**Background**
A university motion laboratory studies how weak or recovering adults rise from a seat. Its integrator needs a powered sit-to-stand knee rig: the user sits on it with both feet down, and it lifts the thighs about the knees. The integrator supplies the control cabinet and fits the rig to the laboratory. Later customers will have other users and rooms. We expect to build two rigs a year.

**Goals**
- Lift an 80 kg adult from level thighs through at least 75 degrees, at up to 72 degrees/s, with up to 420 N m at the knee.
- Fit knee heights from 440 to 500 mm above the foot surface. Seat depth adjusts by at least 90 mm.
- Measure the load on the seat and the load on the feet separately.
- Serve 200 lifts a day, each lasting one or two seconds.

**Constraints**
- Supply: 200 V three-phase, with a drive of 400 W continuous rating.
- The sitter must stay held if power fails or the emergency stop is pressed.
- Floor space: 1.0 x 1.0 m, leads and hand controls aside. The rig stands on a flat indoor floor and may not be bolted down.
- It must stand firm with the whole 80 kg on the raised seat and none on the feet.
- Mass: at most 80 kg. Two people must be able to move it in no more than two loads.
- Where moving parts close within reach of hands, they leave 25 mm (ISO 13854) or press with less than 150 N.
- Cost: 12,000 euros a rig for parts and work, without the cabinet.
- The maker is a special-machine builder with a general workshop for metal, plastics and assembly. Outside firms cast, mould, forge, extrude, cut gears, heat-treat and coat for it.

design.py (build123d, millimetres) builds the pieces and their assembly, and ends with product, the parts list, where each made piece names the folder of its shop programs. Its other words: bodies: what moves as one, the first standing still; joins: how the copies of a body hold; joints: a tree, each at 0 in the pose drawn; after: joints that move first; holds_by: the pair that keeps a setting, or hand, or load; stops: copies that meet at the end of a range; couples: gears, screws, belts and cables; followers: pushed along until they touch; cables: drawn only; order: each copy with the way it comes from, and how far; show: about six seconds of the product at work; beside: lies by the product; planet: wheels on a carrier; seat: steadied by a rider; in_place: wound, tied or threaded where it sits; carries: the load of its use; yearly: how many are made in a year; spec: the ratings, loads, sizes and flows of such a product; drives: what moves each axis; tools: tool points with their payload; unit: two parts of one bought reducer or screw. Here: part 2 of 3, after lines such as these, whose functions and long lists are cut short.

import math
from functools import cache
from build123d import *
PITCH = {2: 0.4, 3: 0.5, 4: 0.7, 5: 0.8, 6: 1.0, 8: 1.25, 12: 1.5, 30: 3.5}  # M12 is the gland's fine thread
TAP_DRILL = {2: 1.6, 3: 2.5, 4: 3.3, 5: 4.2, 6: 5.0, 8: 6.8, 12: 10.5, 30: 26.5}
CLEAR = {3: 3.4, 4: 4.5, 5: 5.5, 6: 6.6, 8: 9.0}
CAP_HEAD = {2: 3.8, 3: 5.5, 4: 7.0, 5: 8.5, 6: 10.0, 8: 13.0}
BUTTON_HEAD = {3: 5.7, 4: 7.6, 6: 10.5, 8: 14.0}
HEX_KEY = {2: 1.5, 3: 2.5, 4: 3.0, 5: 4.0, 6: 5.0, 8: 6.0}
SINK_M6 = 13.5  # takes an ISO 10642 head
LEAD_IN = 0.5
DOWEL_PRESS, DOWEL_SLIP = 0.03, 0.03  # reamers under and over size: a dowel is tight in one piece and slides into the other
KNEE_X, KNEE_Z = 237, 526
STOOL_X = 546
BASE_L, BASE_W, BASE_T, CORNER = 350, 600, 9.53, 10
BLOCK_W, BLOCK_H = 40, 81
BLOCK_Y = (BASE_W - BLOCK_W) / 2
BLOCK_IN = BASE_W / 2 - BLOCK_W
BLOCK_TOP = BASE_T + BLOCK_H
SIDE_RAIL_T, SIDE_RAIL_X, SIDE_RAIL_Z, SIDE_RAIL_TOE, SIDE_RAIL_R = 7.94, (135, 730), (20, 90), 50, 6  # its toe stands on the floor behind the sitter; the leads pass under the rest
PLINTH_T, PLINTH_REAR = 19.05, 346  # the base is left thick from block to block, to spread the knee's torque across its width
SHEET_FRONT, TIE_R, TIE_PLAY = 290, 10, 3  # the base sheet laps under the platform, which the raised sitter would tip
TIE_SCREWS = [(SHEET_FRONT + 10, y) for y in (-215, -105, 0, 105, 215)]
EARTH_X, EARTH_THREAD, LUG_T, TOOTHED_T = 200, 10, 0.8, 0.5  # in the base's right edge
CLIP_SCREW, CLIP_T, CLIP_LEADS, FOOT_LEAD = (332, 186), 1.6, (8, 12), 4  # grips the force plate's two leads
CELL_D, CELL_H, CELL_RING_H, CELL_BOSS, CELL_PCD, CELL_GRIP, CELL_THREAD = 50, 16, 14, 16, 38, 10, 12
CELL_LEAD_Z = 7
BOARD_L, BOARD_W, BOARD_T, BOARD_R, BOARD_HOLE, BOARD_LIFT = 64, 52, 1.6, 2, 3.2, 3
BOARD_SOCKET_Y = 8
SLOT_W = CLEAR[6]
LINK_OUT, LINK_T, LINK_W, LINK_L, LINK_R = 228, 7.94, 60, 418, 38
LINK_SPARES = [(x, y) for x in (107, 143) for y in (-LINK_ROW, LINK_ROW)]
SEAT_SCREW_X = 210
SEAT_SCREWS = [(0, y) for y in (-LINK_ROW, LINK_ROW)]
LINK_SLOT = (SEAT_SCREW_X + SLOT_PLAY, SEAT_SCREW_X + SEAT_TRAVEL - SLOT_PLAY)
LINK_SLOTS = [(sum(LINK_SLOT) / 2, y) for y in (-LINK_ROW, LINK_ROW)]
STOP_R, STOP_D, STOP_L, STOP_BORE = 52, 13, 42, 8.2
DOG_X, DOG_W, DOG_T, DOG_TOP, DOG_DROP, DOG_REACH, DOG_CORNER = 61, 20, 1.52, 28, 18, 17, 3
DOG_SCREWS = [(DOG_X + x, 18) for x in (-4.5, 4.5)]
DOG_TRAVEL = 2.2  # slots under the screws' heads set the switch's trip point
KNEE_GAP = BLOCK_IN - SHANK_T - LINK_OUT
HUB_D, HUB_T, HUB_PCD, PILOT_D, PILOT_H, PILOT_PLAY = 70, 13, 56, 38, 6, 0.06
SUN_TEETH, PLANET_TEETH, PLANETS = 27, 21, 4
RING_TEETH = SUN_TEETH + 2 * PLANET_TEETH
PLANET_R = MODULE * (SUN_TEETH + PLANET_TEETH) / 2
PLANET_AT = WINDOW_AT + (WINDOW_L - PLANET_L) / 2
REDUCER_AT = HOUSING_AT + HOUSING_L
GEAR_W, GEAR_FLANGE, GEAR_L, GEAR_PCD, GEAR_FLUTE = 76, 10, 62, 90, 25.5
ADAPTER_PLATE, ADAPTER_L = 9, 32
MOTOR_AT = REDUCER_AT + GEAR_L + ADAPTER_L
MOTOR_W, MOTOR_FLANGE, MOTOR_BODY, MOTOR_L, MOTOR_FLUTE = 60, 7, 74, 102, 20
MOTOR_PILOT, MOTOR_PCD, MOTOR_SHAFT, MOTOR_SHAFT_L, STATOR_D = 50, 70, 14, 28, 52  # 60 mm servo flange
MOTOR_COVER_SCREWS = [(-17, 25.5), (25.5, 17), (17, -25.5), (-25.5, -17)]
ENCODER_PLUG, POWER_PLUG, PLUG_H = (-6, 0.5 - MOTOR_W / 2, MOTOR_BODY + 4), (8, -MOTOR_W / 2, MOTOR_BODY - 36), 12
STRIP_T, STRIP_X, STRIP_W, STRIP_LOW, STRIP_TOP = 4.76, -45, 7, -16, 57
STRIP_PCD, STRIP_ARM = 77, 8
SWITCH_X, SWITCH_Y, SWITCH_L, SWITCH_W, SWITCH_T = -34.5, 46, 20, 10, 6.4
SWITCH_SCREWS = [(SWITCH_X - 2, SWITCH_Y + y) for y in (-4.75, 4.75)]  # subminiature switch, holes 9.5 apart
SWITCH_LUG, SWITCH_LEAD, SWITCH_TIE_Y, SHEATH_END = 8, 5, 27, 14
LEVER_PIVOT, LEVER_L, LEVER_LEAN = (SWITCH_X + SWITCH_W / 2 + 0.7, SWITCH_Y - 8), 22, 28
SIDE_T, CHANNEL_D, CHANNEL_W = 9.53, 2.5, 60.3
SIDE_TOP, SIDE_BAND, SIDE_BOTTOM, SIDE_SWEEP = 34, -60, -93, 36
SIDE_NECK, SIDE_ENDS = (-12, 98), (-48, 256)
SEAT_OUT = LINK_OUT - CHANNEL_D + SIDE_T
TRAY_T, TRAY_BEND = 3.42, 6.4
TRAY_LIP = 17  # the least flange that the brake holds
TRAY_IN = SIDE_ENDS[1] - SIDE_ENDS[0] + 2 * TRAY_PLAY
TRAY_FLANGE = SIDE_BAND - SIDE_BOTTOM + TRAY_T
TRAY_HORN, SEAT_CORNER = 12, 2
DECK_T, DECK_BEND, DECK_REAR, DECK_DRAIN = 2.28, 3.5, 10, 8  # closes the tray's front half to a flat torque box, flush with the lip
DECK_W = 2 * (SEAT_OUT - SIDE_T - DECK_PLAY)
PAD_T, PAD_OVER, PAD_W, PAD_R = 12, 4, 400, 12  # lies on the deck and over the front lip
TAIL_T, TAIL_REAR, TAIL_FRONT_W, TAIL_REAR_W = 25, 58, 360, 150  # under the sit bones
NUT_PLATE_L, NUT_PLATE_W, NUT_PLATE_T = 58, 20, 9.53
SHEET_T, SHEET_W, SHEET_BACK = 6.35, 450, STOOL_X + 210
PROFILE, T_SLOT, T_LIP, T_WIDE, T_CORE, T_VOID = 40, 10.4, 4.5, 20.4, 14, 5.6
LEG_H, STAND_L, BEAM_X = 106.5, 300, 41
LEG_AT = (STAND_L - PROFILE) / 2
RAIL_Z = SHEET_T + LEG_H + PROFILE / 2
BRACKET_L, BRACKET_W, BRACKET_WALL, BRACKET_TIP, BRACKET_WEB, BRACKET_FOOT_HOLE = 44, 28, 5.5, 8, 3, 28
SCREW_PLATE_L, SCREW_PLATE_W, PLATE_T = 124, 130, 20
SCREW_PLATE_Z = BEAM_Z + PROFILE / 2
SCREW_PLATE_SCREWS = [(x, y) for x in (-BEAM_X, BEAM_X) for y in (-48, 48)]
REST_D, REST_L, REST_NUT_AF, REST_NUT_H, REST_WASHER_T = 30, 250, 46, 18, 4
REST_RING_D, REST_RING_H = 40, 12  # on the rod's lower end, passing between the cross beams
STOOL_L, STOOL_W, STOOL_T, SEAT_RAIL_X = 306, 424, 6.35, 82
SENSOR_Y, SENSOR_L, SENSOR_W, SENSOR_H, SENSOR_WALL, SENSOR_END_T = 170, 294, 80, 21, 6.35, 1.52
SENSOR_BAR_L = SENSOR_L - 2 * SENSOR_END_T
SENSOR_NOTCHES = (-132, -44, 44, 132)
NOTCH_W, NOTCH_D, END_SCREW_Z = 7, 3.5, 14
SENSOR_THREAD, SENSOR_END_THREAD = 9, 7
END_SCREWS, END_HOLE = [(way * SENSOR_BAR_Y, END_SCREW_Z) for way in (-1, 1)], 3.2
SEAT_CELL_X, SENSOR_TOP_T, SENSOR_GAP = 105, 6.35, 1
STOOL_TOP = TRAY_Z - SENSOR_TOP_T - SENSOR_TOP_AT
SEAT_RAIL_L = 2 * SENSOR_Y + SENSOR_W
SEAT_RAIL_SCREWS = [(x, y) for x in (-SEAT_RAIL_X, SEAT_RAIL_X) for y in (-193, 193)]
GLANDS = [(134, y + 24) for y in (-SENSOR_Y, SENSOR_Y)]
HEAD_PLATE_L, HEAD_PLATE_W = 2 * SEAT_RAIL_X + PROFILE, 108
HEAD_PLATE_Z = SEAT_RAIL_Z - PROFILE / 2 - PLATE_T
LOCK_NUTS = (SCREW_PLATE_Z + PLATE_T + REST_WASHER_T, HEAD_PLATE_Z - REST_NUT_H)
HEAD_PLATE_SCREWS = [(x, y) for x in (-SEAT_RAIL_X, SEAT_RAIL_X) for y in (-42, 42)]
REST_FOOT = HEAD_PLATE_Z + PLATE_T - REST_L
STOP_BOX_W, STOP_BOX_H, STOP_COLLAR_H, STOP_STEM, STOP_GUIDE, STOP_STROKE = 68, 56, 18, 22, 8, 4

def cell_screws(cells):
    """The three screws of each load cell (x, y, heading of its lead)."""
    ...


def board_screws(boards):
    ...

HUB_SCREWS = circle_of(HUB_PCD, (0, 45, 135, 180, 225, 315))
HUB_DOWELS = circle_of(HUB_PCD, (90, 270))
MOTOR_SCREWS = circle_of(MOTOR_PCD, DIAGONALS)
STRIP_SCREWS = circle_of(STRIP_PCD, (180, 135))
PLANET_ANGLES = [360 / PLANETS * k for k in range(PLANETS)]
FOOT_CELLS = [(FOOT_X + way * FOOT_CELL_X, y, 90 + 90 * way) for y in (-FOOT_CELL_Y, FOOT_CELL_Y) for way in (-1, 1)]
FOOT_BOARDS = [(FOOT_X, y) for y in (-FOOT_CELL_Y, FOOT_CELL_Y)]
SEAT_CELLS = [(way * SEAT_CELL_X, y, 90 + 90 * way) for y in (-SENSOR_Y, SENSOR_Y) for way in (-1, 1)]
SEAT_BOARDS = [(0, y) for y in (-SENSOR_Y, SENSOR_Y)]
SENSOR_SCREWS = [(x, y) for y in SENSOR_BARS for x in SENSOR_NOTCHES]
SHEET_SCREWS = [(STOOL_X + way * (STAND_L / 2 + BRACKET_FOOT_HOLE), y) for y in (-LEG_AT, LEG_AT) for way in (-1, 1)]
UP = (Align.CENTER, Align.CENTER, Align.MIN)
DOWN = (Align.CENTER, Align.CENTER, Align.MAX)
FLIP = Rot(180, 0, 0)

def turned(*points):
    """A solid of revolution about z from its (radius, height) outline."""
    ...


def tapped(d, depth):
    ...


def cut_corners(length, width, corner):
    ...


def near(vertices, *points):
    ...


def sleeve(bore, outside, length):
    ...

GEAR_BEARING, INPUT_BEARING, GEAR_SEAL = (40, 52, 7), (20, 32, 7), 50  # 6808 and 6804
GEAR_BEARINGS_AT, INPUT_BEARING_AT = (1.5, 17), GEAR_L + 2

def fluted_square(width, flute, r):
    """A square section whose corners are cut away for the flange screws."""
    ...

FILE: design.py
def make_reducer_adapter():
    seat_at = INPUT_BEARING_AT - GEAR_L
    with BuildPart() as adapter:
        extrude(fluted_square(GEAR_W, GEAR_FLUTE, 6), amount=ADAPTER_PLATE)
        with BuildSketch(Plane.XY.offset(ADAPTER_PLATE)):
            RectangleRounded(MOTOR_W, MOTOR_W, 7)
        extrude(amount=ADAPTER_L - ADAPTER_PLATE)
        seat, pilot_at = INPUT_BEARING[1] / 2, ADAPTER_L - 3.5
        add(turned((0, 0), (13.5, 0), (13.5, seat_at), (seat, seat_at), (seat, ADAPTER_PLATE + 1), (20, ADAPTER_PLATE + 1), (20, pilot_at), (MOTOR_PILOT / 2, pilot_at), (MOTOR_PILOT / 2, ADAPTER_L), (0, ADAPTER_L)), mode=Mode.SUBTRACT)
        with Locations([(x, y, ADAPTER_L) for x, y in MOTOR_SCREWS]):
            Cylinder(5 / 2, 12, align=DOWN, mode=Mode.SUBTRACT)
        with Locations((0, 0, ADAPTER_PLATE)), PolarLocations(0, 4), Locations((-17, 34)):  # sunk case screws
            Cylinder(3.3, 4, align=DOWN, mode=Mode.SUBTRACT)
            Cylinder(2.9, 4, align=DOWN)
        with BuildSketch(Plane.XY.offset(ADAPTER_PLATE)):
            with PolarLocations(0, 4), Locations((-17, 34)):
                RegularPolygon(1.7, 6)
        extrude(amount=-2.5, mode=Mode.SUBTRACT)
        with Locations(Pos(-6, MOTOR_W / 2, ADAPTER_PLATE + 9) * Rot(-90, 0, 0)):  # plug over the input clamp's screw
            Cylinder(4, 3, align=UP)
        with Locations(Pos(15, MOTOR_W / 2, ADAPTER_PLATE + 9) * Rot(-90, 0, 0)):  # a second, sunk plug
            Cylinder(4, 1.5, align=DOWN, mode=Mode.SUBTRACT)
    return adapter.part


# ================================================================ servo motor: a bought unit
FRONT_BEARING, REAR_BEARING = (15, 35, 11), (10, 22, 6)  # 6202 and 6900
STACK, BRAKE_AT, REAR_WALL, CODE_DISC_AT, ROTOR_D = (19, 43), 50, 66, 82, 27


def make_motor_flange():
    with BuildPart() as flange:
        with BuildSketch():
            RectangleRounded(MOTOR_W, MOTOR_W, 5)
            with Locations(MOTOR_SCREWS):
                Circle(CLEAR[5] / 2, mode=Mode.SUBTRACT)
        extrude(amount=MOTOR_FLANGE)
        Cylinder(MOTOR_PILOT / 2 - 0.01, 3, align=DOWN)
        Cylinder(STATOR_D / 2, FRONT_BEARING[2], align=UP)
        Cylinder(FRONT_BEARING[1] / 2, FRONT_BEARING[2], align=UP, mode=Mode.SUBTRACT)
        Hole(12)
    return flange.part


def make_motor_frame():
    with BuildPart() as frame:
        with BuildSketch(Plane.XY.offset(MOTOR_FLANGE)):
            add(fluted_square(MOTOR_W, MOTOR_FLUTE, 4))
        extrude(amount=MOTOR_BODY - MOTOR_FLANGE)
        Cylinder(STATOR_D / 2, REAR_WALL, align=UP, mode=Mode.SUBTRACT)
        Cylinder(REAR_BEARING[1] / 2, REAR_WALL + REAR_BEARING[2], align=UP, mode=Mode.SUBTRACT)
        Hole(8)
        with Locations([(x, y, MOTOR_BODY) for x, y in MOTOR_COVER_SCREWS]):
            Cylinder(3 / 2, 8, align=DOWN, mode=Mode.SUBTRACT)
    return frame.part


def make_motor_stator():
    bore, (low, high) = ROTOR_D / 2 + 0.5, STACK
    return turned((bore, low), (bore + 2, low), (bore + 2, low - 6), (23, low - 6), (23, low), (STATOR_D / 2, low), (STATOR_D / 2, high), (23, high), (23, high + 6), (bore + 2, high + 6), (bore + 2, high), (bore, high))


def make_motor_brake():
    return turned((10, BRAKE_AT), (STATOR_D / 2, BRAKE_AT), (STATOR_D / 2, REAR_WALL), (10, REAR_WALL), (10, BRAKE_AT + 4.2), (21, BRAKE_AT + 4.2), (21, BRAKE_AT + 1.8), (10, BRAKE_AT + 1.8))


def make_motor_rotor():
    r, front, rear, (low, high) = MOTOR_SHAFT / 2, FRONT_BEARING[0] / 2, REAR_BEARING[0] / 2, STACK
    with BuildPart() as rotor:
        add(turned((0, -MOTOR_SHAFT_L), (r - LEAD_IN, -MOTOR_SHAFT_L), (r, LEAD_IN - MOTOR_SHAFT_L), (r, -3), (front, -3), (front, FRONT_BEARING[2]), (9.5, FRONT_BEARING[2]), (9.5, low), (ROTOR_D / 2, low), (ROTOR_D / 2, high), (8, high),
                   (8, BRAKE_AT + 2), (20, BRAKE_AT + 2), (20, BRAKE_AT + 4), (6.5, BRAKE_AT + 4), (6.5, REAR_WALL), (rear, REAR_WALL), (rear, CODE_DISC_AT), (14, CODE_DISC_AT), (14, CODE_DISC_AT + 1), (0, CODE_DISC_AT + 1)))
        with BuildSketch(Plane.YZ):
            with Locations((0, -13)):
                SlotOverall(16, 4.98, rotation=90)
        extrude(amount=9)
    return rotor.part


def make_motor_encoder():
    """The encoder's board on its three posts, with the read head towards the code disc."""
    board_at = CODE_DISC_AT + 4
    with BuildPart() as encoder:
        with Locations((0, 0, MOTOR_BODY)), PolarLocations(17.5, 3):
            Cylinder(2, board_at - MOTOR_BODY, align=UP)
        with Locations((0, 0, board_at)):
            Cylinder(20, 1.6, align=UP)
        with Locations((-10, 0, board_at)):
            Box(6, 6, 2, align=DOWN)
        with Locations((0, 0, board_at + 1.6)):
            Box(12, 12, 1.5, align=UP)
        with Locations((0, -14, board_at + 1.6)):
            Box(12, 5, 5, align=UP)
    return encoder.part


def make_encoder_cover():
    rim, flat, step = MOTOR_W / 2 - 0.5, 13, 21.5
    with BuildPart() as cover:
        with BuildSketch(Plane.XY.offset(MOTOR_BODY)):
            add(fluted_square(MOTOR_W - 1, MOTOR_FLUTE + 0.3, 3))
            with Locations(MOTOR_COVER_SCREWS):
                Circle(CLEAR[3] / 2, mode=Mode.SUBTRACT)
        extrude(amount=3)
        with BuildSketch(Plane.XY.offset(MOTOR_BODY + 3)) as stepped:
            Rectangle(2 * rim, 2 * flat)
            Rectangle(2 * flat, 2 * rim)
            add(cut_corners(2 * step, 2 * step, 3))
            fillet(stepped.vertices(), 2)
        extrude(amount=MOTOR_L - MOTOR_BODY - 3)
        fillet(cover.edges().group_by(Axis.Z)[-1], 0.8)
        Cylinder(22, MOTOR_L - 2.5, align=UP, mode=Mode.SUBTRACT)
    return cover.part


def make_motor_plug(length):
    """A low plug that hangs under y = 0; its cable leaves towards -z."""
    with BuildPart() as plug:
        Box(20, PLUG_H, length, align=(Align.CENTER, Align.MAX, Align.MIN))
        chamfer(plug.edges().filter_by(Axis.Z).group_by(Axis.Y)[0], 2)
        with Locations((0, -PLUG_H / 2 - 1)):
            Cylinder(4.5, 5, align=DOWN)
        with Locations([Pos(x, -PLUG_H, length - z) * Rot(90, 0, 0) for x, z in ((-6, 3), (6, length - 3))]):  # heads of its two captive screws
            Cylinder(1.9, 1.5, align=UP)
    return plug.part


# ================================================================ limit switch and stop
def switch_bracket_outline():
    tab, plate_w = STRIP_SCREWS[0][0] + 4 - STRIP_X, SWITCH_X + 1 - STRIP_X
    with BuildSketch() as outline:
        with Locations((STRIP_X, STRIP_LOW)):
            Rectangle(STRIP_W, STRIP_TOP - STRIP_LOW, align=Align.MIN)
        with Locations((STRIP_X, 0)):
            Rectangle(tab, 16, align=(Align.MIN, Align.CENTER))
        with Locations((STRIP_X, STRIP_TOP)):
            Rectangle(plate_w, STRIP_TOP - SWITCH_Y + SWITCH_L / 2, align=(Align.MIN, Align.MAX))
        fillet(outline.vertices().group_by(Axis.Y)[-1], 5)
        root, tip = Vector(SWITCH_SCREWS[0]), Vector(STRIP_SCREWS[1])
        SlotCenterPoint((root + tip) / 2, tip, STRIP_ARM)  # an arm to the upper screw, round the cable tie
    return outline.sketch


def make_switch_bracket():
    with BuildPart() as bracket:
        extrude(switch_bracket_outline(), amount=STRIP_T)
        with Locations(STRIP_SCREWS):
            Hole(CLEAR[3] / 2)
        with Locations(SWITCH_SCREWS):
            Hole(2 / 2)
    return bracket.part


def make_switch_body():
    with BuildPart() as body:
        with Locations((SWITCH_X, SWITCH_Y)):
            Box(SWITCH_W, SWITCH_L, SWITCH_T, align=UP)
        with Locations([(SWITCH_X - SWITCH_W / 2 - 2, SWITCH_Y + y, SWITCH_T / 2) for y in (-SWITCH_LUG, 0, SWITCH_LUG)]):  # solder lugs
            Box(4, 0.6, 3)
        with Locations(SWITCH_SCREWS):
            Hole(2.35 / 2)
        with Locations((LEVER_PIVOT[0] - 0.3, LEVER_PIVOT[1])):  # the lever's two cheeks and pin
            Cylinder(1, SWITCH_T, align=UP)
        with Locations((*LEVER_PIVOT, SWITCH_T / 2)):
            Cylinder(1.4, 4, mode=Mode.SUBTRACT)
            Cylinder(0.3, 4)
    return body.part


def make_switch_lever():
    with BuildPart() as lever:
        with BuildSketch():
            Circle(0.7)
            Rectangle(0.4, LEVER_L, align=(Align.CENTER, Align.MIN))
            Circle(0.33, mode=Mode.SUBTRACT)
        extrude(amount=1.8, both=True)
    return lever.part


def make_switch_dog():
    """Lies on the thigh link at z = 0; its flange stands outward along the link's upper edge."""
    with BuildPart() as dog:
        with BuildSketch(Plane.YZ) as section:
            Polygon((DOG_TOP - DOG_DROP, 0), (DOG_TOP, 0), (DOG_TOP, DOG_REACH), (DOG_TOP - DOG_T, DOG_REACH), (DOG_TOP - DOG_T, DOG_T), (DOG_TOP - DOG_DROP, DOG_T), align=None)
            fillet(near(section.vertices(), (DOG_TOP, 0)), 2 * DOG_T)
            fillet(near(section.vertices(), (DOG_TOP - DOG_T, DOG_T)), DOG_T)
        extrude(amount=DOG_W / 2, both=True)
        chamfer(dog.edges().filter_by(Axis.Z).group_by(Axis.Y)[0], DOG_CORNER)
        with BuildSketch(), Locations([(x - DOG_X, y) for x, y in DOG_SCREWS]):
            SlotCenterToCenter(DOG_TRAVEL, CLEAR[3], rotation=90)
        extrude(amount=DOG_T, mode=Mode.SUBTRACT)
    return dog.part


# ================================================================ thigh links and seat
def thigh_link_outline():
    with BuildSketch() as outline:
        Rectangle(LINK_L, LINK_W, align=(Align.MIN, Align.CENTER))
        chamfer(outline.vertices().group_by(Axis.X)[-1], CORNER)
        Circle(LINK_R)
    return outline.sketch


def make_thigh_link():
    with BuildPart() as link:
        with BuildSketch():
            add(thigh_link_outline())
            for places, d in (([(0, 0)], PILOT_D), (HUB_SCREWS, CLEAR[8]), (HUB_DOWELS, 8 + DOWEL_SLIP), ([(STOP_R, 0)], 8), (LINK_SPARES, 4), (DOG_SCREWS, 3)):
                with Locations(places):
                    Circle(d / 2, mode=Mode.SUBTRACT)
            with Locations(LINK_SLOTS):
                SlotCenterToCenter(LINK_SLOT[1] - LINK_SLOT[0], SLOT_W, mode=Mode.SUBTRACT)
        extrude(amount=LINK_T)
        chamfer([e for e in link.edges().filter_by(GeomType.CIRCLE) if abs(e.radius - PILOT_D / 2) < 0.01], LEAD_IN)
    return link.part


def seat_side_outline():
    (front, rear), (neck_front, neck_rear) = SIDE_ENDS, SIDE_NECK
    with BuildSketch() as outline:
        Polygon((front + CORNER, SIDE_BOTTOM), (rear - CORNER, SIDE_BOTTOM), (rear, SIDE_BOTTOM + CORNER), (rear, SIDE_BAND), (neck_rear + SIDE_SWEEP, SIDE_BAND), (neck_rear, SIDE_BAND + SIDE_SWEEP), (neck_rear, SIDE_TOP),
                (neck_front, SIDE_TOP), (neck_front, SIDE_BAND + SIDE_SWEEP), (front, SIDE_BAND), (front, SIDE_BOTTOM + CORNER), align=None)
        with Locations([(x, SIDE_BAND + SIDE_SWEEP) for x in (neck_front - SIDE_SWEEP, neck_rear + SIDE_SWEEP)]):
            Circle(SIDE_SWEEP, mode=Mode.SUBTRACT)
        fillet(outline.vertices().group_by(Axis.Y)[-1], SEAT_CORNER)
    return outline.sketch


def make_left_seat_side():
    """The inner face is z = 0; the thigh link lies in its channel."""
    with BuildPart() as side_plate:
        extrude(seat_side_outline(), amount=SIDE_T)
        Box(2 * TRAY_IN, CHANNEL_W, CHANNEL_D, align=UP, mode=Mode.SUBTRACT)
        with Locations(SEAT_SCREWS):
            Hole(CLEAR[6] / 2)
    return side_plate.part


def make_right_seat_side():
    with BuildPart() as side_plate:
        add(make_left_seat_side())
        mirror(about=Plane.YZ, mode=Mode.REPLACE)
    return side_plate.part


def make_seat_tray():
    inner, outer, scallop = TRAY_IN / 2, TRAY_IN / 2 + TRAY_T, TRAY_FLANGE - TRAY_LIP
    with BuildPart() as tray:
        with BuildSketch(Plane.XZ) as section:
            Polygon((-outer, 0), (outer, 0), (outer, TRAY_FLANGE), (inner, TRAY_FLANGE), (inner, TRAY_T), (-inner, TRAY_T), (-inner, TRAY_FLANGE), (-outer, TRAY_FLANGE), align=None)
            fillet(near(section.vertices(), (-outer, 0), (outer, 0)), TRAY_BEND + TRAY_T)
            fillet(near(section.vertices(), (-inner, TRAY_T), (inner, TRAY_T)), TRAY_BEND)
        extrude(amount=SEAT_OUT, both=True)
        with BuildSketch(Plane.YZ):  # both flanges are cut down to a lip under the thighs
            with Locations((0, TRAY_LIP)):
                RectangleRounded(2 * (SEAT_OUT - TRAY_HORN), 3 * scallop, scallop, align=(Align.CENTER, Align.MIN))
        extrude(amount=TRAY_IN, both=True, mode=Mode.SUBTRACT)
        fillet([e for e in tray.edges().filter_by(Axis.X).group_by(Axis.Z)[-1] if abs(e.center().Y) < SEAT_OUT - 1], SEAT_CORNER)
    return tray.part


def make_seat_deck():
    """In the tray's frame: it butts against the front lip, and its rear leg stands on the floor."""
    front, under, leg = -TRAY_IN / 2, TRAY_LIP - DECK_T, DECK_REAR - DECK_T
    with BuildPart() as deck:
        with BuildSketch(Plane.XZ) as section:
            Polygon((front, under), (leg, under), (leg, TRAY_T), (DECK_REAR, TRAY_T), (DECK_REAR, TRAY_LIP), (front, TRAY_LIP), align=None)
            fillet(near(section.vertices(), (DECK_REAR, TRAY_LIP)), DECK_BEND + DECK_T)
            fillet(near(section.vertices(), (leg, under)), DECK_BEND)
        extrude(amount=DECK_W / 2, both=True)
        with Locations([(leg - DECK_BEND - DECK_T, way * DECK_W / 2) for way in (-1, 1)]):  # clear of the sides' welds; the plating bath drains here
            Box(TRAY_IN, 2 * DECK_DRAIN, TRAY_LIP, align=(Align.MIN, Align.CENTER, Align.MIN), mode=Mode.SUBTRACT)
    return deck.part


def make_seat_pad():
    front = -TRAY_IN / 2 - TRAY_T - PAD_OVER
    with BuildPart() as pad:
        with BuildSketch(), Locations((front, 0)):
            RectangleRounded(DECK_REAR - front, PAD_W, PAD_R, align=(Align.MIN, Align.CENTER))
        extrude(amount=PAD_T)
    return pad.part


def make_tail_pad():
    front = DECK_REAR + DECK_T  # behind the deck's weld
    with BuildPart() as pad:
        with BuildSketch() as outline:
            half = [(front, -TAIL_FRONT_W / 2), (front + PAD_R, -TAIL_FRONT_W / 2), (TAIL_REAR, -TAIL_REAR_W / 2)]
            Polygon(*half, *[(x, -y) for x, y in reversed(half)], align=None)
            fillet(outline.vertices(), PAD_R / 3)
        extrude(amount=TAIL_T)
    return pad.part


def make_nut_plate():
    with BuildPart() as plate:
        with BuildSketch():
            RectangleRounded(NUT_PLATE_W, NUT_PLATE_L, 4)
            with Locations(SEAT_SCREWS):
                Circle(6 / 2, mode=Mode.SUBTRACT)
        extrude(amount=NUT_PLATE_T)
    return plate.part


# ================================================================ stand and stool
def make_base_sheet():
    with BuildPart() as sheet:
        with BuildSketch() as outline:
            with Locations((SHEET_FRONT, 0)):
                Rectangle(SHEET_BACK - SHEET_FRONT, SHEET_W, align=(Align.MIN, Align.CENTER))
            fillet(outline.vertices().group_by(Axis.X)[0], TIE_R - 2)
            fillet(outline.vertices().group_by(Axis.X)[-1], 3)
            for places, d in ((TIE_SCREWS, 6), (SHEET_SCREWS, 5)):
                with Locations(places):
                    Circle(d / 2, mode=Mode.SUBTRACT)
        extrude(amount=SHEET_T)
    return sheet.part


@cache
def slotted_section():
    """40 x 40 profile with four 10 mm slots for M8 nuts."""
    face, lip, core = PROFILE / 2, PROFILE / 2 - T_LIP, T_CORE / 2
    slot = [(core, core - 2), (T_WIDE / 2 + 2, T_WIDE / 2), (lip, T_WIDE / 2), (lip, T_SLOT / 2), (face + 1, T_SLOT / 2)]
    with BuildSketch() as section:
        RectangleRounded(PROFILE, PROFILE, 2)
        with PolarLocations(0, 4):
            Polygon(*[(x, -y) for x, y in slot], *reversed(slot), align=None, mode=Mode.SUBTRACT)
        with GridLocations(30, 30, 2, 2):
            RectangleRounded(T_VOID, T_VOID, 0.6, mode=Mode.SUBTRACT)
        Circle(4, mode=Mode.SUBTRACT)
        for turn in (45, 135):
            SlotOverall(13, 1.4, rotation=turn, mode=Mode.SUBTRACT)
    return section.sketch


def slotted_bar(length):
    with BuildPart() as bar:
        extrude(slotted_section(), amount=length / 2, both=True)
    return bar.part


def make_stand_leg():
    return slotted_bar(LEG_H)


def make_stand_rail():
    return slotted_bar(STAND_L)


def make_seat_rail():
    return slotted_bar(SEAT_RAIL_L)


def make_slot_nut():
    """The profile's face is z = 0, and the slot runs along x."""
    with BuildPart() as nut:
        with BuildSketch(Plane.YZ):
            with BuildLine():
                Polyline((-8.5, -6), (-8.5, -T_LIP), (-4.9, -T_LIP), (-4.9, -1), (4.9, -1), (4.9, -T_LIP), (8.5, -T_LIP), (8.5, -6))
                ThreePointArc((8.5, -6), (0, -11.5), (-8.5, -6))
            make_face()
        extrude(amount=9, both=True)
        Hole(8 / 2)
    return nut.part


def make_corner_bracket():
    """Its foot lies on z = 0 along +x, its back on x = 0."""
    with BuildPart() as bracket:
        with BuildSketch(Plane.XZ):
            with BuildLine():
                Polyline((BRACKET_TIP, BRACKET_L), (0, BRACKET_L), (0, 0), (BRACKET_L, 0), (BRACKET_L, BRACKET_TIP))
                RadiusArc((BRACKET_L, BRACKET_TIP), (BRACKET_TIP, BRACKET_L), 55)
            make_face()
        extrude(amount=BRACKET_W / 2, both=True)
        with Locations((BRACKET_WALL, 0, BRACKET_WALL)):
            Box(BRACKET_L - BRACKET_WALL - 3, BRACKET_W - 2 * BRACKET_WEB, BRACKET_L - BRACKET_WALL - 3, align=(Align.MIN, Align.CENTER, Align.MIN), mode=Mode.SUBTRACT)
        with Locations(Pos(BRACKET_FOOT_HOLE, 0, 0), Pos(0, 0, PROFILE / 2) * Rot(0, 90, 0)):
            Cylinder(CLEAR[8] / 2, 2 * BRACKET_WALL, mode=Mode.SUBTRACT)
    return bracket.part


def threaded_plate(length, width, screws):
    with BuildPart() as plate:
        with BuildSketch():
            add(cut_corners(length, width, CORNER))
            Circle(REST_D / 2, mode=Mode.SUBTRACT)
            with Locations(screws):
                Circle(CLEAR[8] / 2, mode=Mode.SUBTRACT)
        extrude(amount=PLATE_T)
    return plate.part


def make_screw_plate():
    return threaded_plate(SCREW_PLATE_L, SCREW_PLATE_W, SCREW_PLATE_SCREWS)


def make_head_plate():
    return threaded_plate(HEAD_PLATE_L, HEAD_PLATE_W, HEAD_PLATE_SCREWS)


def make_rest_screw():
    p, crest, root = PITCH[REST_D], REST_D / 2, TAP_DRILL[REST_D] / 2
    ridges = [point for k in range(int(REST_L / p)) for point in ((root, -k * p), (crest, -(k + 0.35) * p), (crest, -(k + 0.65) * p))]
    return turned((0, -REST_L), (root, -REST_L), (root, -int(REST_L / p) * p), *reversed(ridges), (0, 0))


def make_rest_nut():
    flat, corner = REST_NUT_AF / 2, REST_NUT_AF / 2 + 4
    with BuildPart() as nut:
        with BuildSketch():
            RegularPolygon(flat, 6, major_radius=False)
        extrude(amount=REST_NUT_H)
        add(turned((REST_D / 2, 0), (flat - 1, 0), (corner, 2.8), (corner, REST_NUT_H - 2.8), (flat - 1, REST_NUT_H), (REST_D / 2, REST_NUT_H)), mode=Mode.INTERSECT)
    return nut.part


def make_rest_ring():
    return sleeve(REST_D, REST_RING_D, REST_RING_H)

def make_stool_plate():
    with BuildPart() as plate:
        with BuildSketch():
            add(cut_corners(STOOL_L, STOOL_W, 6))
            for places, d in ((SEAT_RAIL_SCREWS, CLEAR[8]), (SENSOR_SCREWS, CLEAR[3]), (cell_screws(SEAT_CELLS), 4), (board_screws(SEAT_BOARDS), 3), (GLANDS, 12)):
                with Locations(places):
                    Circle(d / 2, mode=Mode.SUBTRACT)
        extrude(amount=STOOL_T)
    return plate.part


def sensor_side_outline():
    with BuildSketch() as outline:
        Rectangle(SENSOR_BAR_L, SENSOR_H, align=(Align.CENTER, Align.MIN))
        with Locations([(x, 0) for x in SENSOR_NOTCHES]):
            Rectangle(NOTCH_W, 2 * NOTCH_D, mode=Mode.SUBTRACT)
        with Locations([(way * SENSOR_BAR_L / 2, END_SCREW_Z) for way in (-1, 1)]):
            Rectangle(2 * NOTCH_D, NOTCH_W, mode=Mode.SUBTRACT)
    return outline.sketch


def make_sensor_side():
    """Its lower edge is y = 0; each screw shows in a notch on its way into the bar."""
    with BuildPart() as bar:
        extrude(sensor_side_outline(), amount=SENSOR_WALL / 2, both=True)
        with Locations([Pos(x, NOTCH_D) * Rot(90, 0, 0) for x in SENSOR_NOTCHES]):
            add(tapped(3, SENSOR_THREAD), mode=Mode.SUBTRACT)
        with Locations([Pos(way * (SENSOR_BAR_L / 2 - NOTCH_D), END_SCREW_Z) * Rot(0, 90 * way, 0) for way in (-1, 1)]):
            add(tapped(3, SENSOR_END_THREAD), mode=Mode.SUBTRACT)
    return bar.part


def make_sensor_end():
    with BuildPart() as plate:
        with BuildSketch():
            Rectangle(SENSOR_W, SENSOR_H, align=(Align.CENTER, Align.MIN))
            with Locations(END_SCREWS):
                Circle(END_HOLE / 2, mode=Mode.SUBTRACT)
        extrude(amount=SENSOR_END_T)
    return plate.part


def make_sensor_top():
    with BuildPart() as plate:
        with BuildSketch():
            RectangleRounded(SENSOR_L, SENSOR_W, 2)
        extrude(amount=SENSOR_TOP_T)
        with Locations([(x, 0, SENSOR_TOP_T) for x in (-SEAT_CELL_X, SEAT_CELL_X)]):
            CounterSinkHole(CLEAR[6] / 2, SINK_M6 / 2, counter_sink_angle=90)
    return plate.part


# ================================================================ standard parts
def screw(d, length, head, key, top):
    """head: its (radius, height) outline from the shank to the top."""
    tip = min(0.12 * d, 0.6)
    with BuildPart() as body:
        add(turned((0, -length), (d / 2 - tip, -length), (d / 2, tip - length), *head, (0, top)))
        with BuildSketch(Plane.XY.offset(top)):
            RegularPolygon(key / 2, 6, major_radius=False)
        extrude(amount=-0.45 * d, mode=Mode.SUBTRACT)
    return body.part


def make_cap_screw(d, length):
    r = CAP_HEAD[d] / 2
    return screw(d, length, [(d / 2, 0), (r, 0), (r, 0.9 * d), (r - 0.08 * d, d)], HEX_KEY[d], d)


def make_button_screw(d, length):
    r, h = BUTTON_HEAD[d] / 2, 0.55 * d
    return screw(d, length, [(d / 2, 0), (r, 0), (r, 0.15 * h), (0.9 * r, 0.4 * h), (0.7 * r, 0.75 * h), (0.45 * r, h)], HEX_KEY[d] - (0.5 if d < 5 else 1), h)


def make_sunk_screw(length):
    return screw(6, length, [(3, -3.72), (6.72, 0)], 4, 0)


def make_dowel(d, length):
    c = d / 10
    return turned((0, 0), (d / 2 - c, 0), (d / 2, c), (d / 2, length - c), (d / 2 - c, length), (0, length))


def make_gland():
    with BuildPart() as gland:
        add(turned((0, -8), (6, -8), (6, 5.5), (8.3, 5.5), (8.3, 16), (6, 22), (0, 22)))
        with BuildSketch():
            RegularPolygon(7.5, 6, major_radius=False)
        extrude(amount=3.5)
        Hole(2.6)
    return gland.part


def make_floor_plug(width, height, length):
    """A keyed plug that lies on z = 0; its cable enters at x = 0."""
    with BuildPart() as plug:
        with Locations((8, 0)):
            Box(length, width, height, align=(Align.MIN, Align.CENTER, Align.MIN))
        chamfer(plug.edges().filter_by(Axis.X).group_by(Axis.Z)[-1], 2)
        with Locations(Pos(0, 0, height / 2) * Rot(0, 90, 0)):
            Cone(height / 2 - 2, height / 2 - 1, 8, align=UP)
        with Locations((8 + length, 0, height / 2)):
            Box(12, width - 5, height - 5, mode=Mode.SUBTRACT)
    return plug.part


def make_lead_clip():
    """Its screw is the origin; two leads pass along y under its hood."""
    low, high = CLIP_LEADS[0] - FOOT_LEAD / 2, CLIP_LEADS[1] + FOOT_LEAD / 2
    with BuildPart() as clip:
        with BuildSketch(Plane.XZ):
            Polygon((-4.5, 0), (low, 0), (low, FOOT_LEAD), (high, FOOT_LEAD), (high, 0), (high + CLIP_T, 0), (high + CLIP_T, FOOT_LEAD + CLIP_T), (low - CLIP_T, FOOT_LEAD + CLIP_T), (low - CLIP_T, CLIP_T), (-4.5, CLIP_T), align=None)
        extrude(amount=5, both=True)
        Hole(CLEAR[4] / 2)
    return clip.part


def make_earth_lug():
    with BuildPart() as lug:
        with BuildSketch():
            Circle(4)
            Rectangle(9, 4, align=(Align.MIN, Align.CENTER))
            Circle(4.3 / 2, mode=Mode.SUBTRACT)
        extrude(amount=LUG_T)
        with Locations(Pos(7, 0, 2.5) * Rot(0, 90, 0)):
            Cylinder(2.5, 10, align=UP)
    return lug.part


def make_switch_tie():
    """Holds the switch's lead on the outer face of the bracket, which is y = 0."""
    r = SWITCH_LEAD / 2 + 0.1
    with BuildPart() as tie:
        with BuildSketch() as held:
            Polygon((-STRIP_W / 2, -STRIP_T), (STRIP_W / 2, -STRIP_T), (STRIP_W / 2, 0), (r - 0.2, r + 0.8), (0.2 - r, r + 0.8), (-STRIP_W / 2, 0), align=None)
            with Locations((0, r)):
                Circle(r)
        extrude(offset(held.sketch, 1, mode=Mode.PRIVATE), amount=1.8, both=True)
        with Locations((0, 2 * r + 2.2)):
            Box(5, 4, 5)
        extrude(held.sketch, amount=3, both=True, mode=Mode.SUBTRACT)
    return tie.part


def make_cable_tie(bore):
    with BuildPart() as tie:
        Cylinder(bore / 2 + 1, 3.6)
        with Locations((-bore / 2 - 2, 0)):
            Box(4, 5, 5)
        Hole(bore / 2)
    return tie.part


def make_stop_box():
    with BuildPart() as box:
        with BuildSketch():
            RectangleRounded(STOP_BOX_W, STOP_BOX_W, 6)
        extrude(amount=STOP_BOX_H)
        fillet(box.edges().group_by(Axis.Z)[-1], 3)
        with Locations((0, 0, STOP_BOX_H)):
            Cylinder(15, STOP_COLLAR_H, align=UP)
        with Locations((0, 0, STOP_BOX_H + STOP_COLLAR_H)):
            Cylinder(STOP_STEM / 2 + 0.1, STOP_GUIDE + STOP_STROKE, align=DOWN, mode=Mode.SUBTRACT)
        with Locations(Pos(0, -STOP_BOX_W / 2, 14) * Rot(90, 0, 0)):
            Cylinder(8, 14, align=UP)
    return box.part


def make_stop_button():
    with BuildPart() as button:
        add(turned((0, -STOP_GUIDE), (STOP_STEM / 2, -STOP_GUIDE), (STOP_STEM / 2, 10), (20, 12), (20, 22), (13, 23.3), (12.5, 22.8), (0, 24)))  # a low step rings its crown
        fillet(button.edges().filter_by(GeomType.CIRCLE).group_by(SortBy.RADIUS)[-1].sort_by(Axis.Z)[-1], 3)
    return button.part


# ================================================================ places
def side(hand, x, out, z):
    """A frame on the user's left (hand 1) or right (-1): y up, z outward."""
    return Location(Plane((x, -hand * out, z), x_dir=(hand, 0, 0), z_dir=(0, -hand, 0)))


def on(frame, points, height=0, turn=Location()):
    return [frame * Pos(x, y, height) * turn for x, y in points]


def copies(piece, places):
    return [place * piece for place in places]


HANDS = (1, -1)
FLOOR = Location()
KNEES = [side(hand, KNEE_X, LINK_OUT, KNEE_Z) for hand in HANDS]
KNEE, IDLER = KNEES
FLARES = [side(hand, KNEE_X, BLOCK_IN, BASE_T) for hand in HANDS]
SEATS = [side(hand, KNEE_X + SEAT_SCREW_X, LINK_OUT, KNEE_Z) for hand in HANDS]
REDUCER, MOTOR = KNEE * Pos(0, 0, REDUCER_AT), KNEE * Pos(0, 0, MOTOR_AT)
SWITCH = KNEE * Pos(0, 0, KNEE_GAP - STRIP_T - SWITCH_T)
LEVER = SWITCH * Pos(*LEVER_PIVOT, SWITCH_T / 2)
STAND, STOOL = Pos(STOOL_X, 0, 0), Pos(STOOL_X, 0, STOOL_TOP)
BLOCK_TOPS = [Pos(BASE_L / 2, -hand * BLOCK_Y, BLOCK_TOP) for hand in HANDS]
BLOCK_MIDDLE = Pos(BASE_L / 2, BASE_T + BLOCK_H / 2, 0)
SIDE_RAILS = [side(1, 0, BASE_W / 2, 0) * Pos(0, 0, out) for out in (0, -BASE_W - SIDE_RAIL_T)]
PLANET_PLACES = [KNEE * Rot(0, 0, a) * Pos(PLANET_R, 0, PLANET_AT) * Rot(0, 0, -a * RING_TEETH / PLANET_TEETH) for a in PLANET_ANGLES]
HUB_WASHER = KNEE * Pos(0, 0, -PILOT_H) * FLIP
CELLS = [Pos(x, y, PLINTH_T) * Rot(0, 0, turn) for x, y, turn in FOOT_CELLS] + [STOOL * Pos(x, y) * Rot(0, 0, turn) for x, y, turn in SEAT_CELLS]
BOARDS = on(FLOOR, FOOT_BOARDS, PLINTH_T + BOARD_LIFT) + on(STOOL, SEAT_BOARDS, BOARD_LIFT)
SENSOR_ENDS = [STOOL * Location(Plane((way * SENSOR_BAR_L / 2, y, 0), x_dir=(0, way, 0), z_dir=(way, 0, 0))) for y in (-SENSOR_Y, SENSOR_Y) for way in (-1, 1)]
CORNERS = [(way, y) for y in (-LEG_AT, LEG_AT) for way in (-1, 1)]
FOOT_BRACKETS = [STAND * Pos(way * STAND_L / 2, y, SHEET_T) * Rot(0, 0, 90 - 90 * way) for way, y in CORNERS]
RAIL_BRACKETS = [STAND * Pos(way * (STAND_L / 2 - PROFILE), y, SHEET_T + LEG_H) * Rot(0, 0, 90 + 90 * way) * FLIP for way, y in CORNERS]
BEAM_BRACKETS = [STAND * Pos(way * (BEAM_X + PROFILE / 2), y, RAIL_Z + PROFILE / 2) * Rot(0, 0, 90 - 90 * way) for way, y in CORNERS]
BRACKET_FOOT, BRACKET_BACK = Pos(BRACKET_FOOT_HOLE, 0, 0), Pos(0, 0, PROFILE / 2) * Rot(0, 90, 0)
ACROSS = Rot(0, 0, 90)
BRACKET_SLOTS = ([b * BRACKET_BACK for b in FOOT_BRACKETS + RAIL_BRACKETS] + [b * BRACKET_FOOT for b in RAIL_BRACKETS + BEAM_BRACKETS] + [b * BRACKET_BACK * ACROSS for b in BEAM_BRACKETS])
PLATE_SLOTS = on(STAND, SCREW_PLATE_SCREWS, SCREW_PLATE_Z, ACROSS) + on(STAND, HEAD_PLATE_SCREWS, HEAD_PLATE_Z + PLATE_T, FLIP * ACROSS)
STOOL_SLOTS = on(STOOL, SEAT_RAIL_SCREWS, -STOOL_T, ACROSS)
STOP_STATION = Pos(423, -523, 0) * Rot(0, 0, -90)
DRIVE_PLUG, FEEDBACK_PLUG, LIMIT_PLUG, STOP_PLUG, SIGNAL_PLUG, EARTH_PLUG = (22, 16, 36), (30, 12, 32), (13, 13, 24), (25, 14, 30), (18, 12, 28), (10, 10, 24)
DRIVE_PLUG_AT, FEEDBACK_PLUG_AT, LIMIT_PLUG_AT, STOP_PLUG_AT, EARTH_PLUG_AT = (Pos(x, y, 0) * Rot(0, 0, 180) for x, y in ((370, -440), (370, -470), (370, -414), (310, -523), (115, 325)))
SIGNAL_PLUGS = [Pos(530, 300, 0), Pos(520, 328, 0), Pos(790, 60, 0) * Rot(0, 0, 90), Pos(790, 290, 0) * Rot(0, 0, 90)]
BUNDLE = [(316, -348, 138), (368, -358, 74), (412, -372, 28)]
BUNDLE_D, TIE_BITE = 15, 0.1  # the tie is pulled tight on all three cables
FLOOR_LOOP = [(446, -366, 9), (498, -335, 3), (524, -289, 3), (516, -249, 3), (484, -231, 3), (446, -236, 3), (417, -271, 3), (413, -319, 3), (414, -378, 3)]  # the switch lead's spare length
BUNDLE_TIE = Location(Plane(BUNDLE[1], x_dir=(55, 0, 48), z_dir=(48, 0, -55)))
SWITCH_TIE = KNEE * Location(Plane((STRIP_X + STRIP_W / 2, SWITCH_TIE_Y, KNEE_GAP), x_dir=(-1, 0, 0), z_dir=(0, 1, 0)))


# ================================================================ product
def names(piece, *numbers):
    return [f"{piece}-{n}" for n in numbers]


def run(piece, first, last):
    return names(piece, *range(first, last + 1))


def made(folder, material, finish, **more):
    return {"folder": folder, "material": material, "finish": finish, **more}


def bought(name, finish, material="steel", grams=None, **more):
    return {"bought": name, "finish": finish, "material": material, **({"grams": grams} if grams else {}), **more}


def standard(name, finish="zinc steel"):
    return {"bought": name, "finish": finish}


def thread(d, start, end, at=(0, 0), male=False):
    return {"male": male, "d": d, "pitch": PITCH[d], "from": [*at, start], "to": [*at, end]}


def point(place, x=0, y=0, z=0):
    return [round(v, 2) for v in (place * Pos(x, y, z)).position]


def cable(d, first, last, *legs, finish="black rubber"):
    """legs: (body, points) in turn; first and last: the headings at the two ends."""
    stops = [(body, Vector(*p)) for body, points in legs for p in points]
    ways = [Vector(*first), *((b[1] - a[1]).normalized() + (c[1] - b[1]).normalized() for a, b, c in zip(stops, stops[1:], stops[2:])), Vector(*last)]
    return {"d": d, "finish": finish, "through": [[body, list(p), [round(v, 3) for v in way.normalized()]] for (body, p), way in zip(stops, ways)]}


def inlet(plug, size):
    return point(plug, 0, 0, size[1] / 2)


def heading(plug):
    return tuple(plug.x_axis.direction)


def put(what, way=(0, 0, 1), travel=40):
    return {"put": what if isinstance(what, list) else [what], "from": list(way), "travel": travel}


AL, PROFILE_AL, STEEL, S355, ALLOY, STAINLESS = "aluminium 6061-T6", "aluminium 6063-T6", "mild steel S235", "structural steel S355", "alloy steel 42CrMo4", "stainless steel 304"
CASE_STEEL = "case-hardening steel 16MnCr5"
GEARBOX = "planetary gearbox reducer 76 mm, two stages, 70:1, 120 N m rated, 200 N m peak, keyed hollow output 24 mm"
SERVO = "AC servo motor 60 mm, 200 V 400 W, 1.27 N m, 3000 rpm, with 24 V 2.5 N m brake and absolute encoder"
MICROSWITCH = "subminiature lever limit switch 30 V 3 A"
E_STOP = "emergency stop station, 40 mm latching mushroom, two NC contacts 24 V 3 A"
IDLER_PIVOT = "sealed spherical plain bearing GE 17 UK-2RS, PTFE lined, 17 x 30 x 14"
KNEE_BALLS = "sealed ball bearing 6908-2RS 40 x 62 x 12"
CARRIER_BALLS = "sealed ball bearing 6811-2RS 55 x 72 x 9"
LEFT, RIGHT, FRONT, BACK, ABOVE, BELOW = (0, -1, 0), (0, 1, 0), (-1, 0, 0), (1, 0, 0), (0, 0, 1), (0, 0, -1)
KNEE_AXIS = {"at": point(KNEE), "axis": list(LEFT)}
# The stool goes down until its two nuts meet, and up until the ring on its rod meets the screw plate.
REST_RANGE = [round(rise * 360 / PITCH[REST_D], 1) for rise in (LOCK_NUTS[0] + REST_NUT_H - LOCK_NUTS[1], SCREW_PLATE_Z - REST_FOOT - REST_RING_H)]
PLANET_NUMBERS = range(1, PLANETS + 1)

REDUCER_CASE = ["Reducer housing-1", "Reducer seal-1", *run("Output bearing outer ring", 1, 2), "Input bearing outer ring-1", "Reducer adapter-1"]
REDUCER_OUTPUT = ["Reducer output-1", *run("Output bearing inner ring", 1, 2)]
REDUCER_INPUT = ["Reducer input-1", "Input bearing inner ring-1"]
MOTOR_CASE = ["Motor flange-1", "Motor frame-1", "Motor stator-1", "Front bearing outer ring-1", "Rear bearing outer ring-1", "Motor brake-1", "Motor encoder-1", "Encoder cover-1", "Encoder plug-1", "Motor plug-1"]
MOTOR_ROTOR = ["Motor rotor-1", "Front bearing inner ring-1", "Rear bearing inner ring-1"]


def cell_leads(body, board, front, rear):
    """From a front and a rear load cell to the sockets at the two ends of their board."""
    socket_z = BOARD_T + 2
    return [cable(3, BACK, BACK, (body, [point(front, CELL_D / 2 + 4, 0, CELL_LEAD_Z), point(board, -BOARD_L / 2, 0, socket_z)])),
            cable(3, FRONT, FRONT, (body, [point(rear, CELL_D / 2 + 4, 0, CELL_LEAD_Z), point(board, BOARD_L / 2, -BOARD_SOCKET_Y, socket_z)]))]


def board_outlet(board):
    return point(board, BOARD_L / 2, BOARD_SOCKET_Y, BOARD_T + 2)


def in_clip(k):
    return [(CLIP_SCREW[0] + CLIP_LEADS[k], CLIP_SCREW[1] + y, PLINTH_T + FOOT_LEAD / 2) for y in (-14, -6, 6)]


def bundled(k, d):
    """The way of one of the three knee cables through their tie, whose head lies on the motor cable."""
    across = Vector(*point(BUNDLE_TIE * Rot(0, 0, 180 + 120 * k), (BUNDLE_D - d) / 2 + TIE_BITE)) - Vector(*BUNDLE[1])
    return [tuple(round(v, 2) for v in Vector(*p) + across) for p in BUNDLE]


def on_bracket(above_tie):
    return point(SWITCH_TIE, 0, SWITCH_LEAD / 2 + 0.1, above_tie)


def switch_core(y):
    """From a solder lug round the edge of the bracket into the lead's sheath."""
    lug = point(SWITCH, SWITCH_X - SWITCH_W / 2 - 4, SWITCH_Y + y, SWITCH_T / 2)
    bow = [point(KNEE, STRIP_X - 4, SWITCH_Y + 6 + y / 2, KNEE_GAP - 1), point(KNEE, STRIP_X + 0.5, SWITCH_Y + 4 + y / 4, KNEE_GAP + 3)]
    return cable(1.2, FRONT, BELOW, ("shanks", [lug, *bow, on_bracket(SHEATH_END)]))


def plug_outlet(x, top, at):
    return point(MOTOR, x, top - PLUG_H / 2 - 1, at - 5)


def seat_lead(k, hanging, finish):
    """From a seat board past the rear load cell, down through the gland, and to its plug."""
    x, y = GLANDS[k]
    inside = [board_outlet(BOARDS[2 + k]), point(STOOL, 80, y + 4.5, 11), point(STOOL, x - 26, y + 4.5, 13), point(STOOL, x - 13, y + 1, 13), point(STOOL, x, y, 0), point(STOOL, x, y, -14), point(STOOL, x, y, -34)]
    lead = cable(5, BACK, heading(SIGNAL_PLUGS[2 + k]), ("stool", inside), ("frame", hanging + [inlet(SIGNAL_PLUGS[2 + k], SIGNAL_PLUG)]), finish=finish)
    lead["through"][3][2], lead["through"][4][2] = list(BACK), list(BELOW)
    return lead


def sensor_steps(cells, boards):
    return [put(run("Load cell", *cells)), put(run("Cell screw", 3 * cells[0] - 2, 3 * cells[1])), put(run("Board spacer", 4 * boards[0] - 3, 4 * boards[1])),
            put(run("Amplifier board", *boards)), put(run("Board screw", 4 * boards[0] - 3, 4 * boards[1]))]


def block_steps(k, inward):
    return [put(f"Side block-{k}"), put(run("Flare dowel", 2 * k - 1, 2 * k), inward), put(f"Lower shank-{k}", inward), put(run("Flare screw", 4 * k - 3, 4 * k), inward)]


def link_steps(k, inward):
    return [put(run("Hub dowel", 2 * k - 1, 2 * k), inward), put(f"Thigh link-{k}", inward), put(run("Hub screw", 6 * k - 5, 6 * k), inward)]


def planet_steps(k):
    """A planet gets its two needle cages, stuck in with grease, goes into its window and is pinned."""
    outward = (KNEE * Rot(0, 0, PLANET_ANGLES[k - 1])).x_axis.direction
    return [{"group": f"planet {k}", "steps": [put(f"Planet gear-{k}"), put(f"Needle bearing-{2 * k - 1}", RIGHT), put(f"Needle bearing-{2 * k}", LEFT)]},
            put(f"@planet {k}", [round(v) for v in outward]), put(f"Planet pin-{k}", LEFT, 60)]


def leg_steps(k, outward):
    """A leg with its two slot nuts and its two brackets."""
    inward = tuple(-v for v in outward)
    return [put(f"Stand leg-{k}"), put(f"Slot nut-{k}", BELOW), put(f"Slot nut-{k + 4}"), put(f"Corner bracket-{k}", outward), put(f"Bracket screw-{k}", outward), put(f"Corner bracket-{k + 4}", inward), put(f"Bracket screw-{k + 4}", inward)]


def portal_steps(k):
    """A top rail on its front and rear leg."""
    legs = (2 * k - 1, 2 * k)
    return [put(f"Stand rail-{k}"), put(names("Slot nut", legs[0] + 8, legs[0] + 12), FRONT, 110), put(names("Slot nut", legs[1] + 8, legs[1] + 12), BACK, 110),
            {"group": f"leg {legs[0]}", "steps": leg_steps(legs[0], FRONT)}, put(f"@leg {legs[0]}", BELOW), {"group": f"leg {legs[1]}", "steps": leg_steps(legs[1], BACK)}, put(f"@leg {legs[1]}", BELOW),
            put(names("Bracket screw", legs[0] + 8, legs[1] + 8), BELOW)]


product = {
    "name": "Seated knee-assist rig",
    "yearly": 2,
    "pieces": {
        "Platform base": made("platform_base", AL, "aluminium"),
        "Side block": made("side_block", AL, "#cfcfc4 aluminium"),
        "Side rail": made("side_rail", STEEL, "zinc steel"),
        "Foot plate": made("foot_plate", AL, "dark grey paint"),
        "Foot mat": made("foot_mat", "rubber NBR", "#565d66 rubber"),
        "Amplifier board": made("amplifier_board", "FR4", "green"),
        "Lower shank": made("lower_shank", STEEL, "zinc steel"),
        "Left upper shank": made("left_upper_shank", S355, "zinc steel"),
        "Right upper shank": made("right_upper_shank", STEEL, "zinc steel"),
        "Knee housing": made("knee_housing", ALLOY, "zinc steel"),
        "Knee shaft": made("knee_shaft", ALLOY, "blackened steel"),
        "Knee hub": made("knee_hub", ALLOY, "blackened steel"),
        "Planet gear": made("planet_gear", CASE_STEEL, "steel"),
        "Sun gear": made("sun_gear", CASE_STEEL, "steel"),
        "Idler axle": made("idler_axle", ALLOY, "blackened steel"),
        "Idler cover": made("idler_cover", STEEL, "zinc steel"),
        "Axle washer": made("axle_washer", STEEL, "zinc steel"),
        "Shaft washer": made("shaft_washer", STEEL, "zinc steel"),
        "Switch bracket": made("switch_bracket", STAINLESS, "stainless steel"),
        "Switch dog": made("switch_dog", STAINLESS, "stainless steel"),
        "Stop sleeve": made("stop_sleeve", ALLOY, "zinc steel"),
        "Thigh link": made("thigh_link", S355, "zinc steel"),
        "Left seat side": made("left_seat_side", S355, "zinc steel"),
        "Right seat side": made("right_seat_side", S355, "zinc steel"),
        "Seat tray": made("seat_tray", S355, "zinc steel"),
        "Seat deck": made("seat_deck", S355, "zinc steel"),
        "Seat pad": made("seat_pad", "foam", "black foam"),
        "Tail pad": made("tail_pad", "foam", "black foam"),
        "Nut plate": made("nut_plate", STEEL, "zinc steel"),
        "Base sheet": made("base_sheet", STAINLESS, "stainless steel"),
        "Stand leg": made("stand_leg", PROFILE_AL, "aluminium"),
        "Stand rail": made("stand_rail", PROFILE_AL, "aluminium"),
        "Seat rail": made("seat_rail", PROFILE_AL, "aluminium"),
        "Screw plate": made("screw_plate", AL, "aluminium", threads=[thread(REST_D, PLATE_T, 0)]),
        "Head plate": made("head_plate", AL, "aluminium", threads=[thread(REST_D, PLATE_T, 0)]),
        "Rest ring": made("rest_ring", STEEL, "zinc steel", threads=[thread(REST_D, REST_RING_H, 0)]),
        "Stool plate": made("stool_plate", AL, "aluminium"),
        "Sensor side": made("sensor_side", AL, "aluminium"),
        "Sensor end": made("sensor_end", AL, "aluminium"),
        "Sensor top": made("sensor_top", AL, "aluminium"),
        "Handle": bought("bow handle, 132 mm centres", "black plastic", "PA6-GF30", 65),
        "Load cell": bought("flat strain gauge load cell 50 x 16, 5 kN, 350 ohm bridge, 2 mV/V at 5 V", "stainless steel", "stainless steel", 160, threads=[thread(6, CELL_H, CELL_H - CELL_THREAD)]),
        "Cell spacer": bought("steel spacer for M6, 6.6 x 16 x 6", "zinc steel", grams=8),
        "Board spacer": bought("nylon spacer 3.2 x 6 x 3", "white plastic", "PA6"),
        "Knee bearing outer ring": bought(KNEE_BALLS, "steel", grams=75),
        "Knee bearing inner ring": bought(KNEE_BALLS, "steel", grams=40),
        "Carrier bearing outer ring": bought(CARRIER_BALLS, "steel", grams=52),
        "Carrier bearing inner ring": bought(CARRIER_BALLS, "steel", grams=31),
        "Needle bearing": bought("needle roller bearing cage K 10 x 13 x 13", "steel", grams=2.3),
        "Planet pin": bought("hardened and ground pin 10 h6 x 36, 60 HRC", "steel", grams=22),
        "Sun key": bought("parallel key DIN 6885 A 8 x 7 x 28", "steel", grams=12),
        "Idler bearing outer ring": bought(IDLER_PIVOT, "steel", grams=18),
        "Idler bearing inner ring": bought(IDLER_PIVOT, "steel", grams=22),
        "Reducer housing": bought(GEARBOX, "#c6c3bb aluminium", grams=900),
        "Reducer seal": bought(GEARBOX, "black rubber", "rubber NBR", 4),
        "Output bearing outer ring": bought(GEARBOX, "steel", grams=20),
        "Output bearing inner ring": bought(GEARBOX, "steel", grams=13),
        "Reducer output": bought(GEARBOX, "steel", grams=370),
        "Reducer first stage": bought(GEARBOX, "steel", grams=240),
        "Reducer input": bought(GEARBOX, "steel", grams=105),
        "Input bearing outer ring": bought(GEARBOX, "steel", grams=12),
        "Input bearing inner ring": bought(GEARBOX, "steel", grams=6),
        "Reducer adapter": bought(GEARBOX, "#1c1f22 paint", "aluminium", 250, threads=[thread(5, ADAPTER_L, ADAPTER_L - 12, at) for at in MOTOR_SCREWS]),
        "Motor flange": bought(SERVO, "aluminium", "aluminium", 70),
        "Motor frame": bought(SERVO, "#5d686e paint", "aluminium", 250, threads=[thread(3, MOTOR_BODY, MOTOR_BODY - 8, at) for at in MOTOR_COVER_SCREWS]),
        "Motor stator": bought(SERVO, "copper", grams=380),
        "Motor rotor": bought(SERVO, "steel", grams=240),
        "Front bearing outer ring": bought(SERVO, "steel", grams=30),
        "Front bearing inner ring": bought(SERVO, "steel", grams=15),
        "Rear bearing outer ring": bought(SERVO, "steel", grams=6),
        "Rear bearing inner ring": bought(SERVO, "steel", grams=3),
        "Motor brake": bought(SERVO, "blackened steel", grams=220),
        "Motor encoder": bought(SERVO, "green plastic", "FR4", 12),
        "Encoder cover": bought(SERVO, "#414b54 plastic", "PBT-GF30", 45),
        # The two plugs come with the motor's cables, and the cover's screws with the motor
        "Encoder plug": bought(SERVO, "#33363b plastic", "PBT-GF30", 10),
        "Motor plug": bought(SERVO, "#33363b plastic", "PBT-GF30", 14),
        "Limit switch": bought(MICROSWITCH, "black plastic", "PBT-GF30", 2),
        "Limit switch lever": bought(MICROSWITCH, "stainless steel", "stainless steel", 0.2),
        "Corner bracket": bought("die-cast corner bracket 44 x 44 x 28 for 40 mm profile", "#9a9a9c aluminium", "aluminium", 45),
        "Slot nut": bought("T-slot nut M8 for a 10 mm slot", "zinc steel", grams=11, threads=[thread(8, -1, -11.5)]),
        "Rest screw": bought("threaded rod DIN 976 M30 x 250", "steel", grams=1130, threads=[thread(REST_D, 0, -REST_L, male=True)]),
        "Lock nut": bought("thin hexagon nut M30, 46 across flats, 18 high", "zinc steel", grams=150, threads=[thread(REST_D, REST_NUT_H, 0)]),
        "Rest washer": bought("plain washer 31 x 56 x 4", "zinc steel", grams=54),
        "Cable gland": standard("GLAND M12", "black plastic"),
        "Stop box": bought(E_STOP, "yellow plastic", "PC", 150),
        "Stop button": bought(E_STOP, "#e8281e plastic", "PC", 20),
        "Bundle tie": bought("cable tie 3.6 x 100", "black plastic", "PA6", 0.5),
        "Switch cable tie": bought("cable tie 3.6 x 60", "black plastic", "PA6", 0.3),
        "Drive plug": bought("keyed servo motor plug, six poles, 250 V 10 A", "black plastic", "PA6", 25),
        "Feedback plug": bought("keyed flat encoder plug, ten poles, 30 V 1 A", "grey plastic", "PA6", 18),
        "Limit plug": bought("keyed signal plug, two poles, 30 V 2 A", "black plastic", "PA6", 7),
        "Stop plug": bought("keyed safety circuit plug, four poles, 30 V 3 A", "yellow plastic", "PA6", 16),
        "Signal plug": bought("signal plug with coding pins for four positions, five poles, 30 V 2 A", "black plastic", "PA6", 12),  # coded 1 to 4, so none fits another's socket
        "Earth plug": bought("single-pole earth plug, 25 A", "green plastic", "PA6", 8),
        "Earth lug": bought("ring terminal M4 for 2.5 mm2", "zinc steel", "copper", 1.5),
        "Earth washer": bought("toothed lock washer DIN 6797 A 4.3", "zinc steel", grams=0.2),
        "Lead clip": bought("cable clamp for two 4 mm cables", "black plastic", "PA6", 0.5),
        "Sheet washer": bought("thick hardened washer M5, 5.3 x 15 x 3", "zinc steel", grams=3.6),
        "Block screw": standard("ISO4762 M8x90", "blackened steel"),
        **{name: standard(size) for name, size in {
            "Handle screw": "ISO4762 M6x20", "Side rail screw": "ISO4762 M8x20", "Tie washer": "ISO7089 M6", "Tie screw": "ISO4762 M6x20", "Cell screw": "ISO4762 M4x16", "Board screw": "ISO7380 M3x10",
            "Foot plate screw": "ISO10642 M6x16", "Flare screw": "ISO4762 M8x30", "Shank washer": "ISO7089 M6", "Shank screw": "ISO4762 M6x25", "Housing screw": "ISO4762 M5x20",
            "Reducer screw": "ISO4762 M6x20", "Encoder cover screw": "ISO7380 M3x8", "Motor screw": "ISO4762 M5x16", "Switch bracket screw": "ISO7380 M3x10", "Switch screw": "ISO4762 M2x10",
            "Dog screw": "ISO7380 M3x8", "Stop screw": "ISO4762 M8x50", "Axle screw": "ISO7380 M6x12", "Idler cover screw": "ISO7380 M4x10", "Hub screw": "ISO7380 M8x20", "Shaft screw": "ISO10642 M6x20",
            "Seat washer": "ISO7089 M6", "Seat screw": "ISO4762 M6x25", "Bracket screw": "ISO4762 M8x16", "Sheet screw": "ISO4762 M5x14", "Clip screw": "ISO4762 M4x8", "Earth screw": "ISO4762 M4x8", "Plate screw": "ISO4762 M8x30",
            "Stool plate screw": "ISO7380 M8x16", "Sensor side screw": "ISO7380 M3x16", "Sensor end screw": "ISO7380 M3x10", "Sensor top screw": "ISO10642 M6x20"}.items()},
        **{name: standard(size, "steel") for name, size in {"Flare dowel": "ISO2338 8x20", "Hub dowel": "ISO2338 8x20", "Housing dowel": "ISO2338 5x20"}.items()},
    },
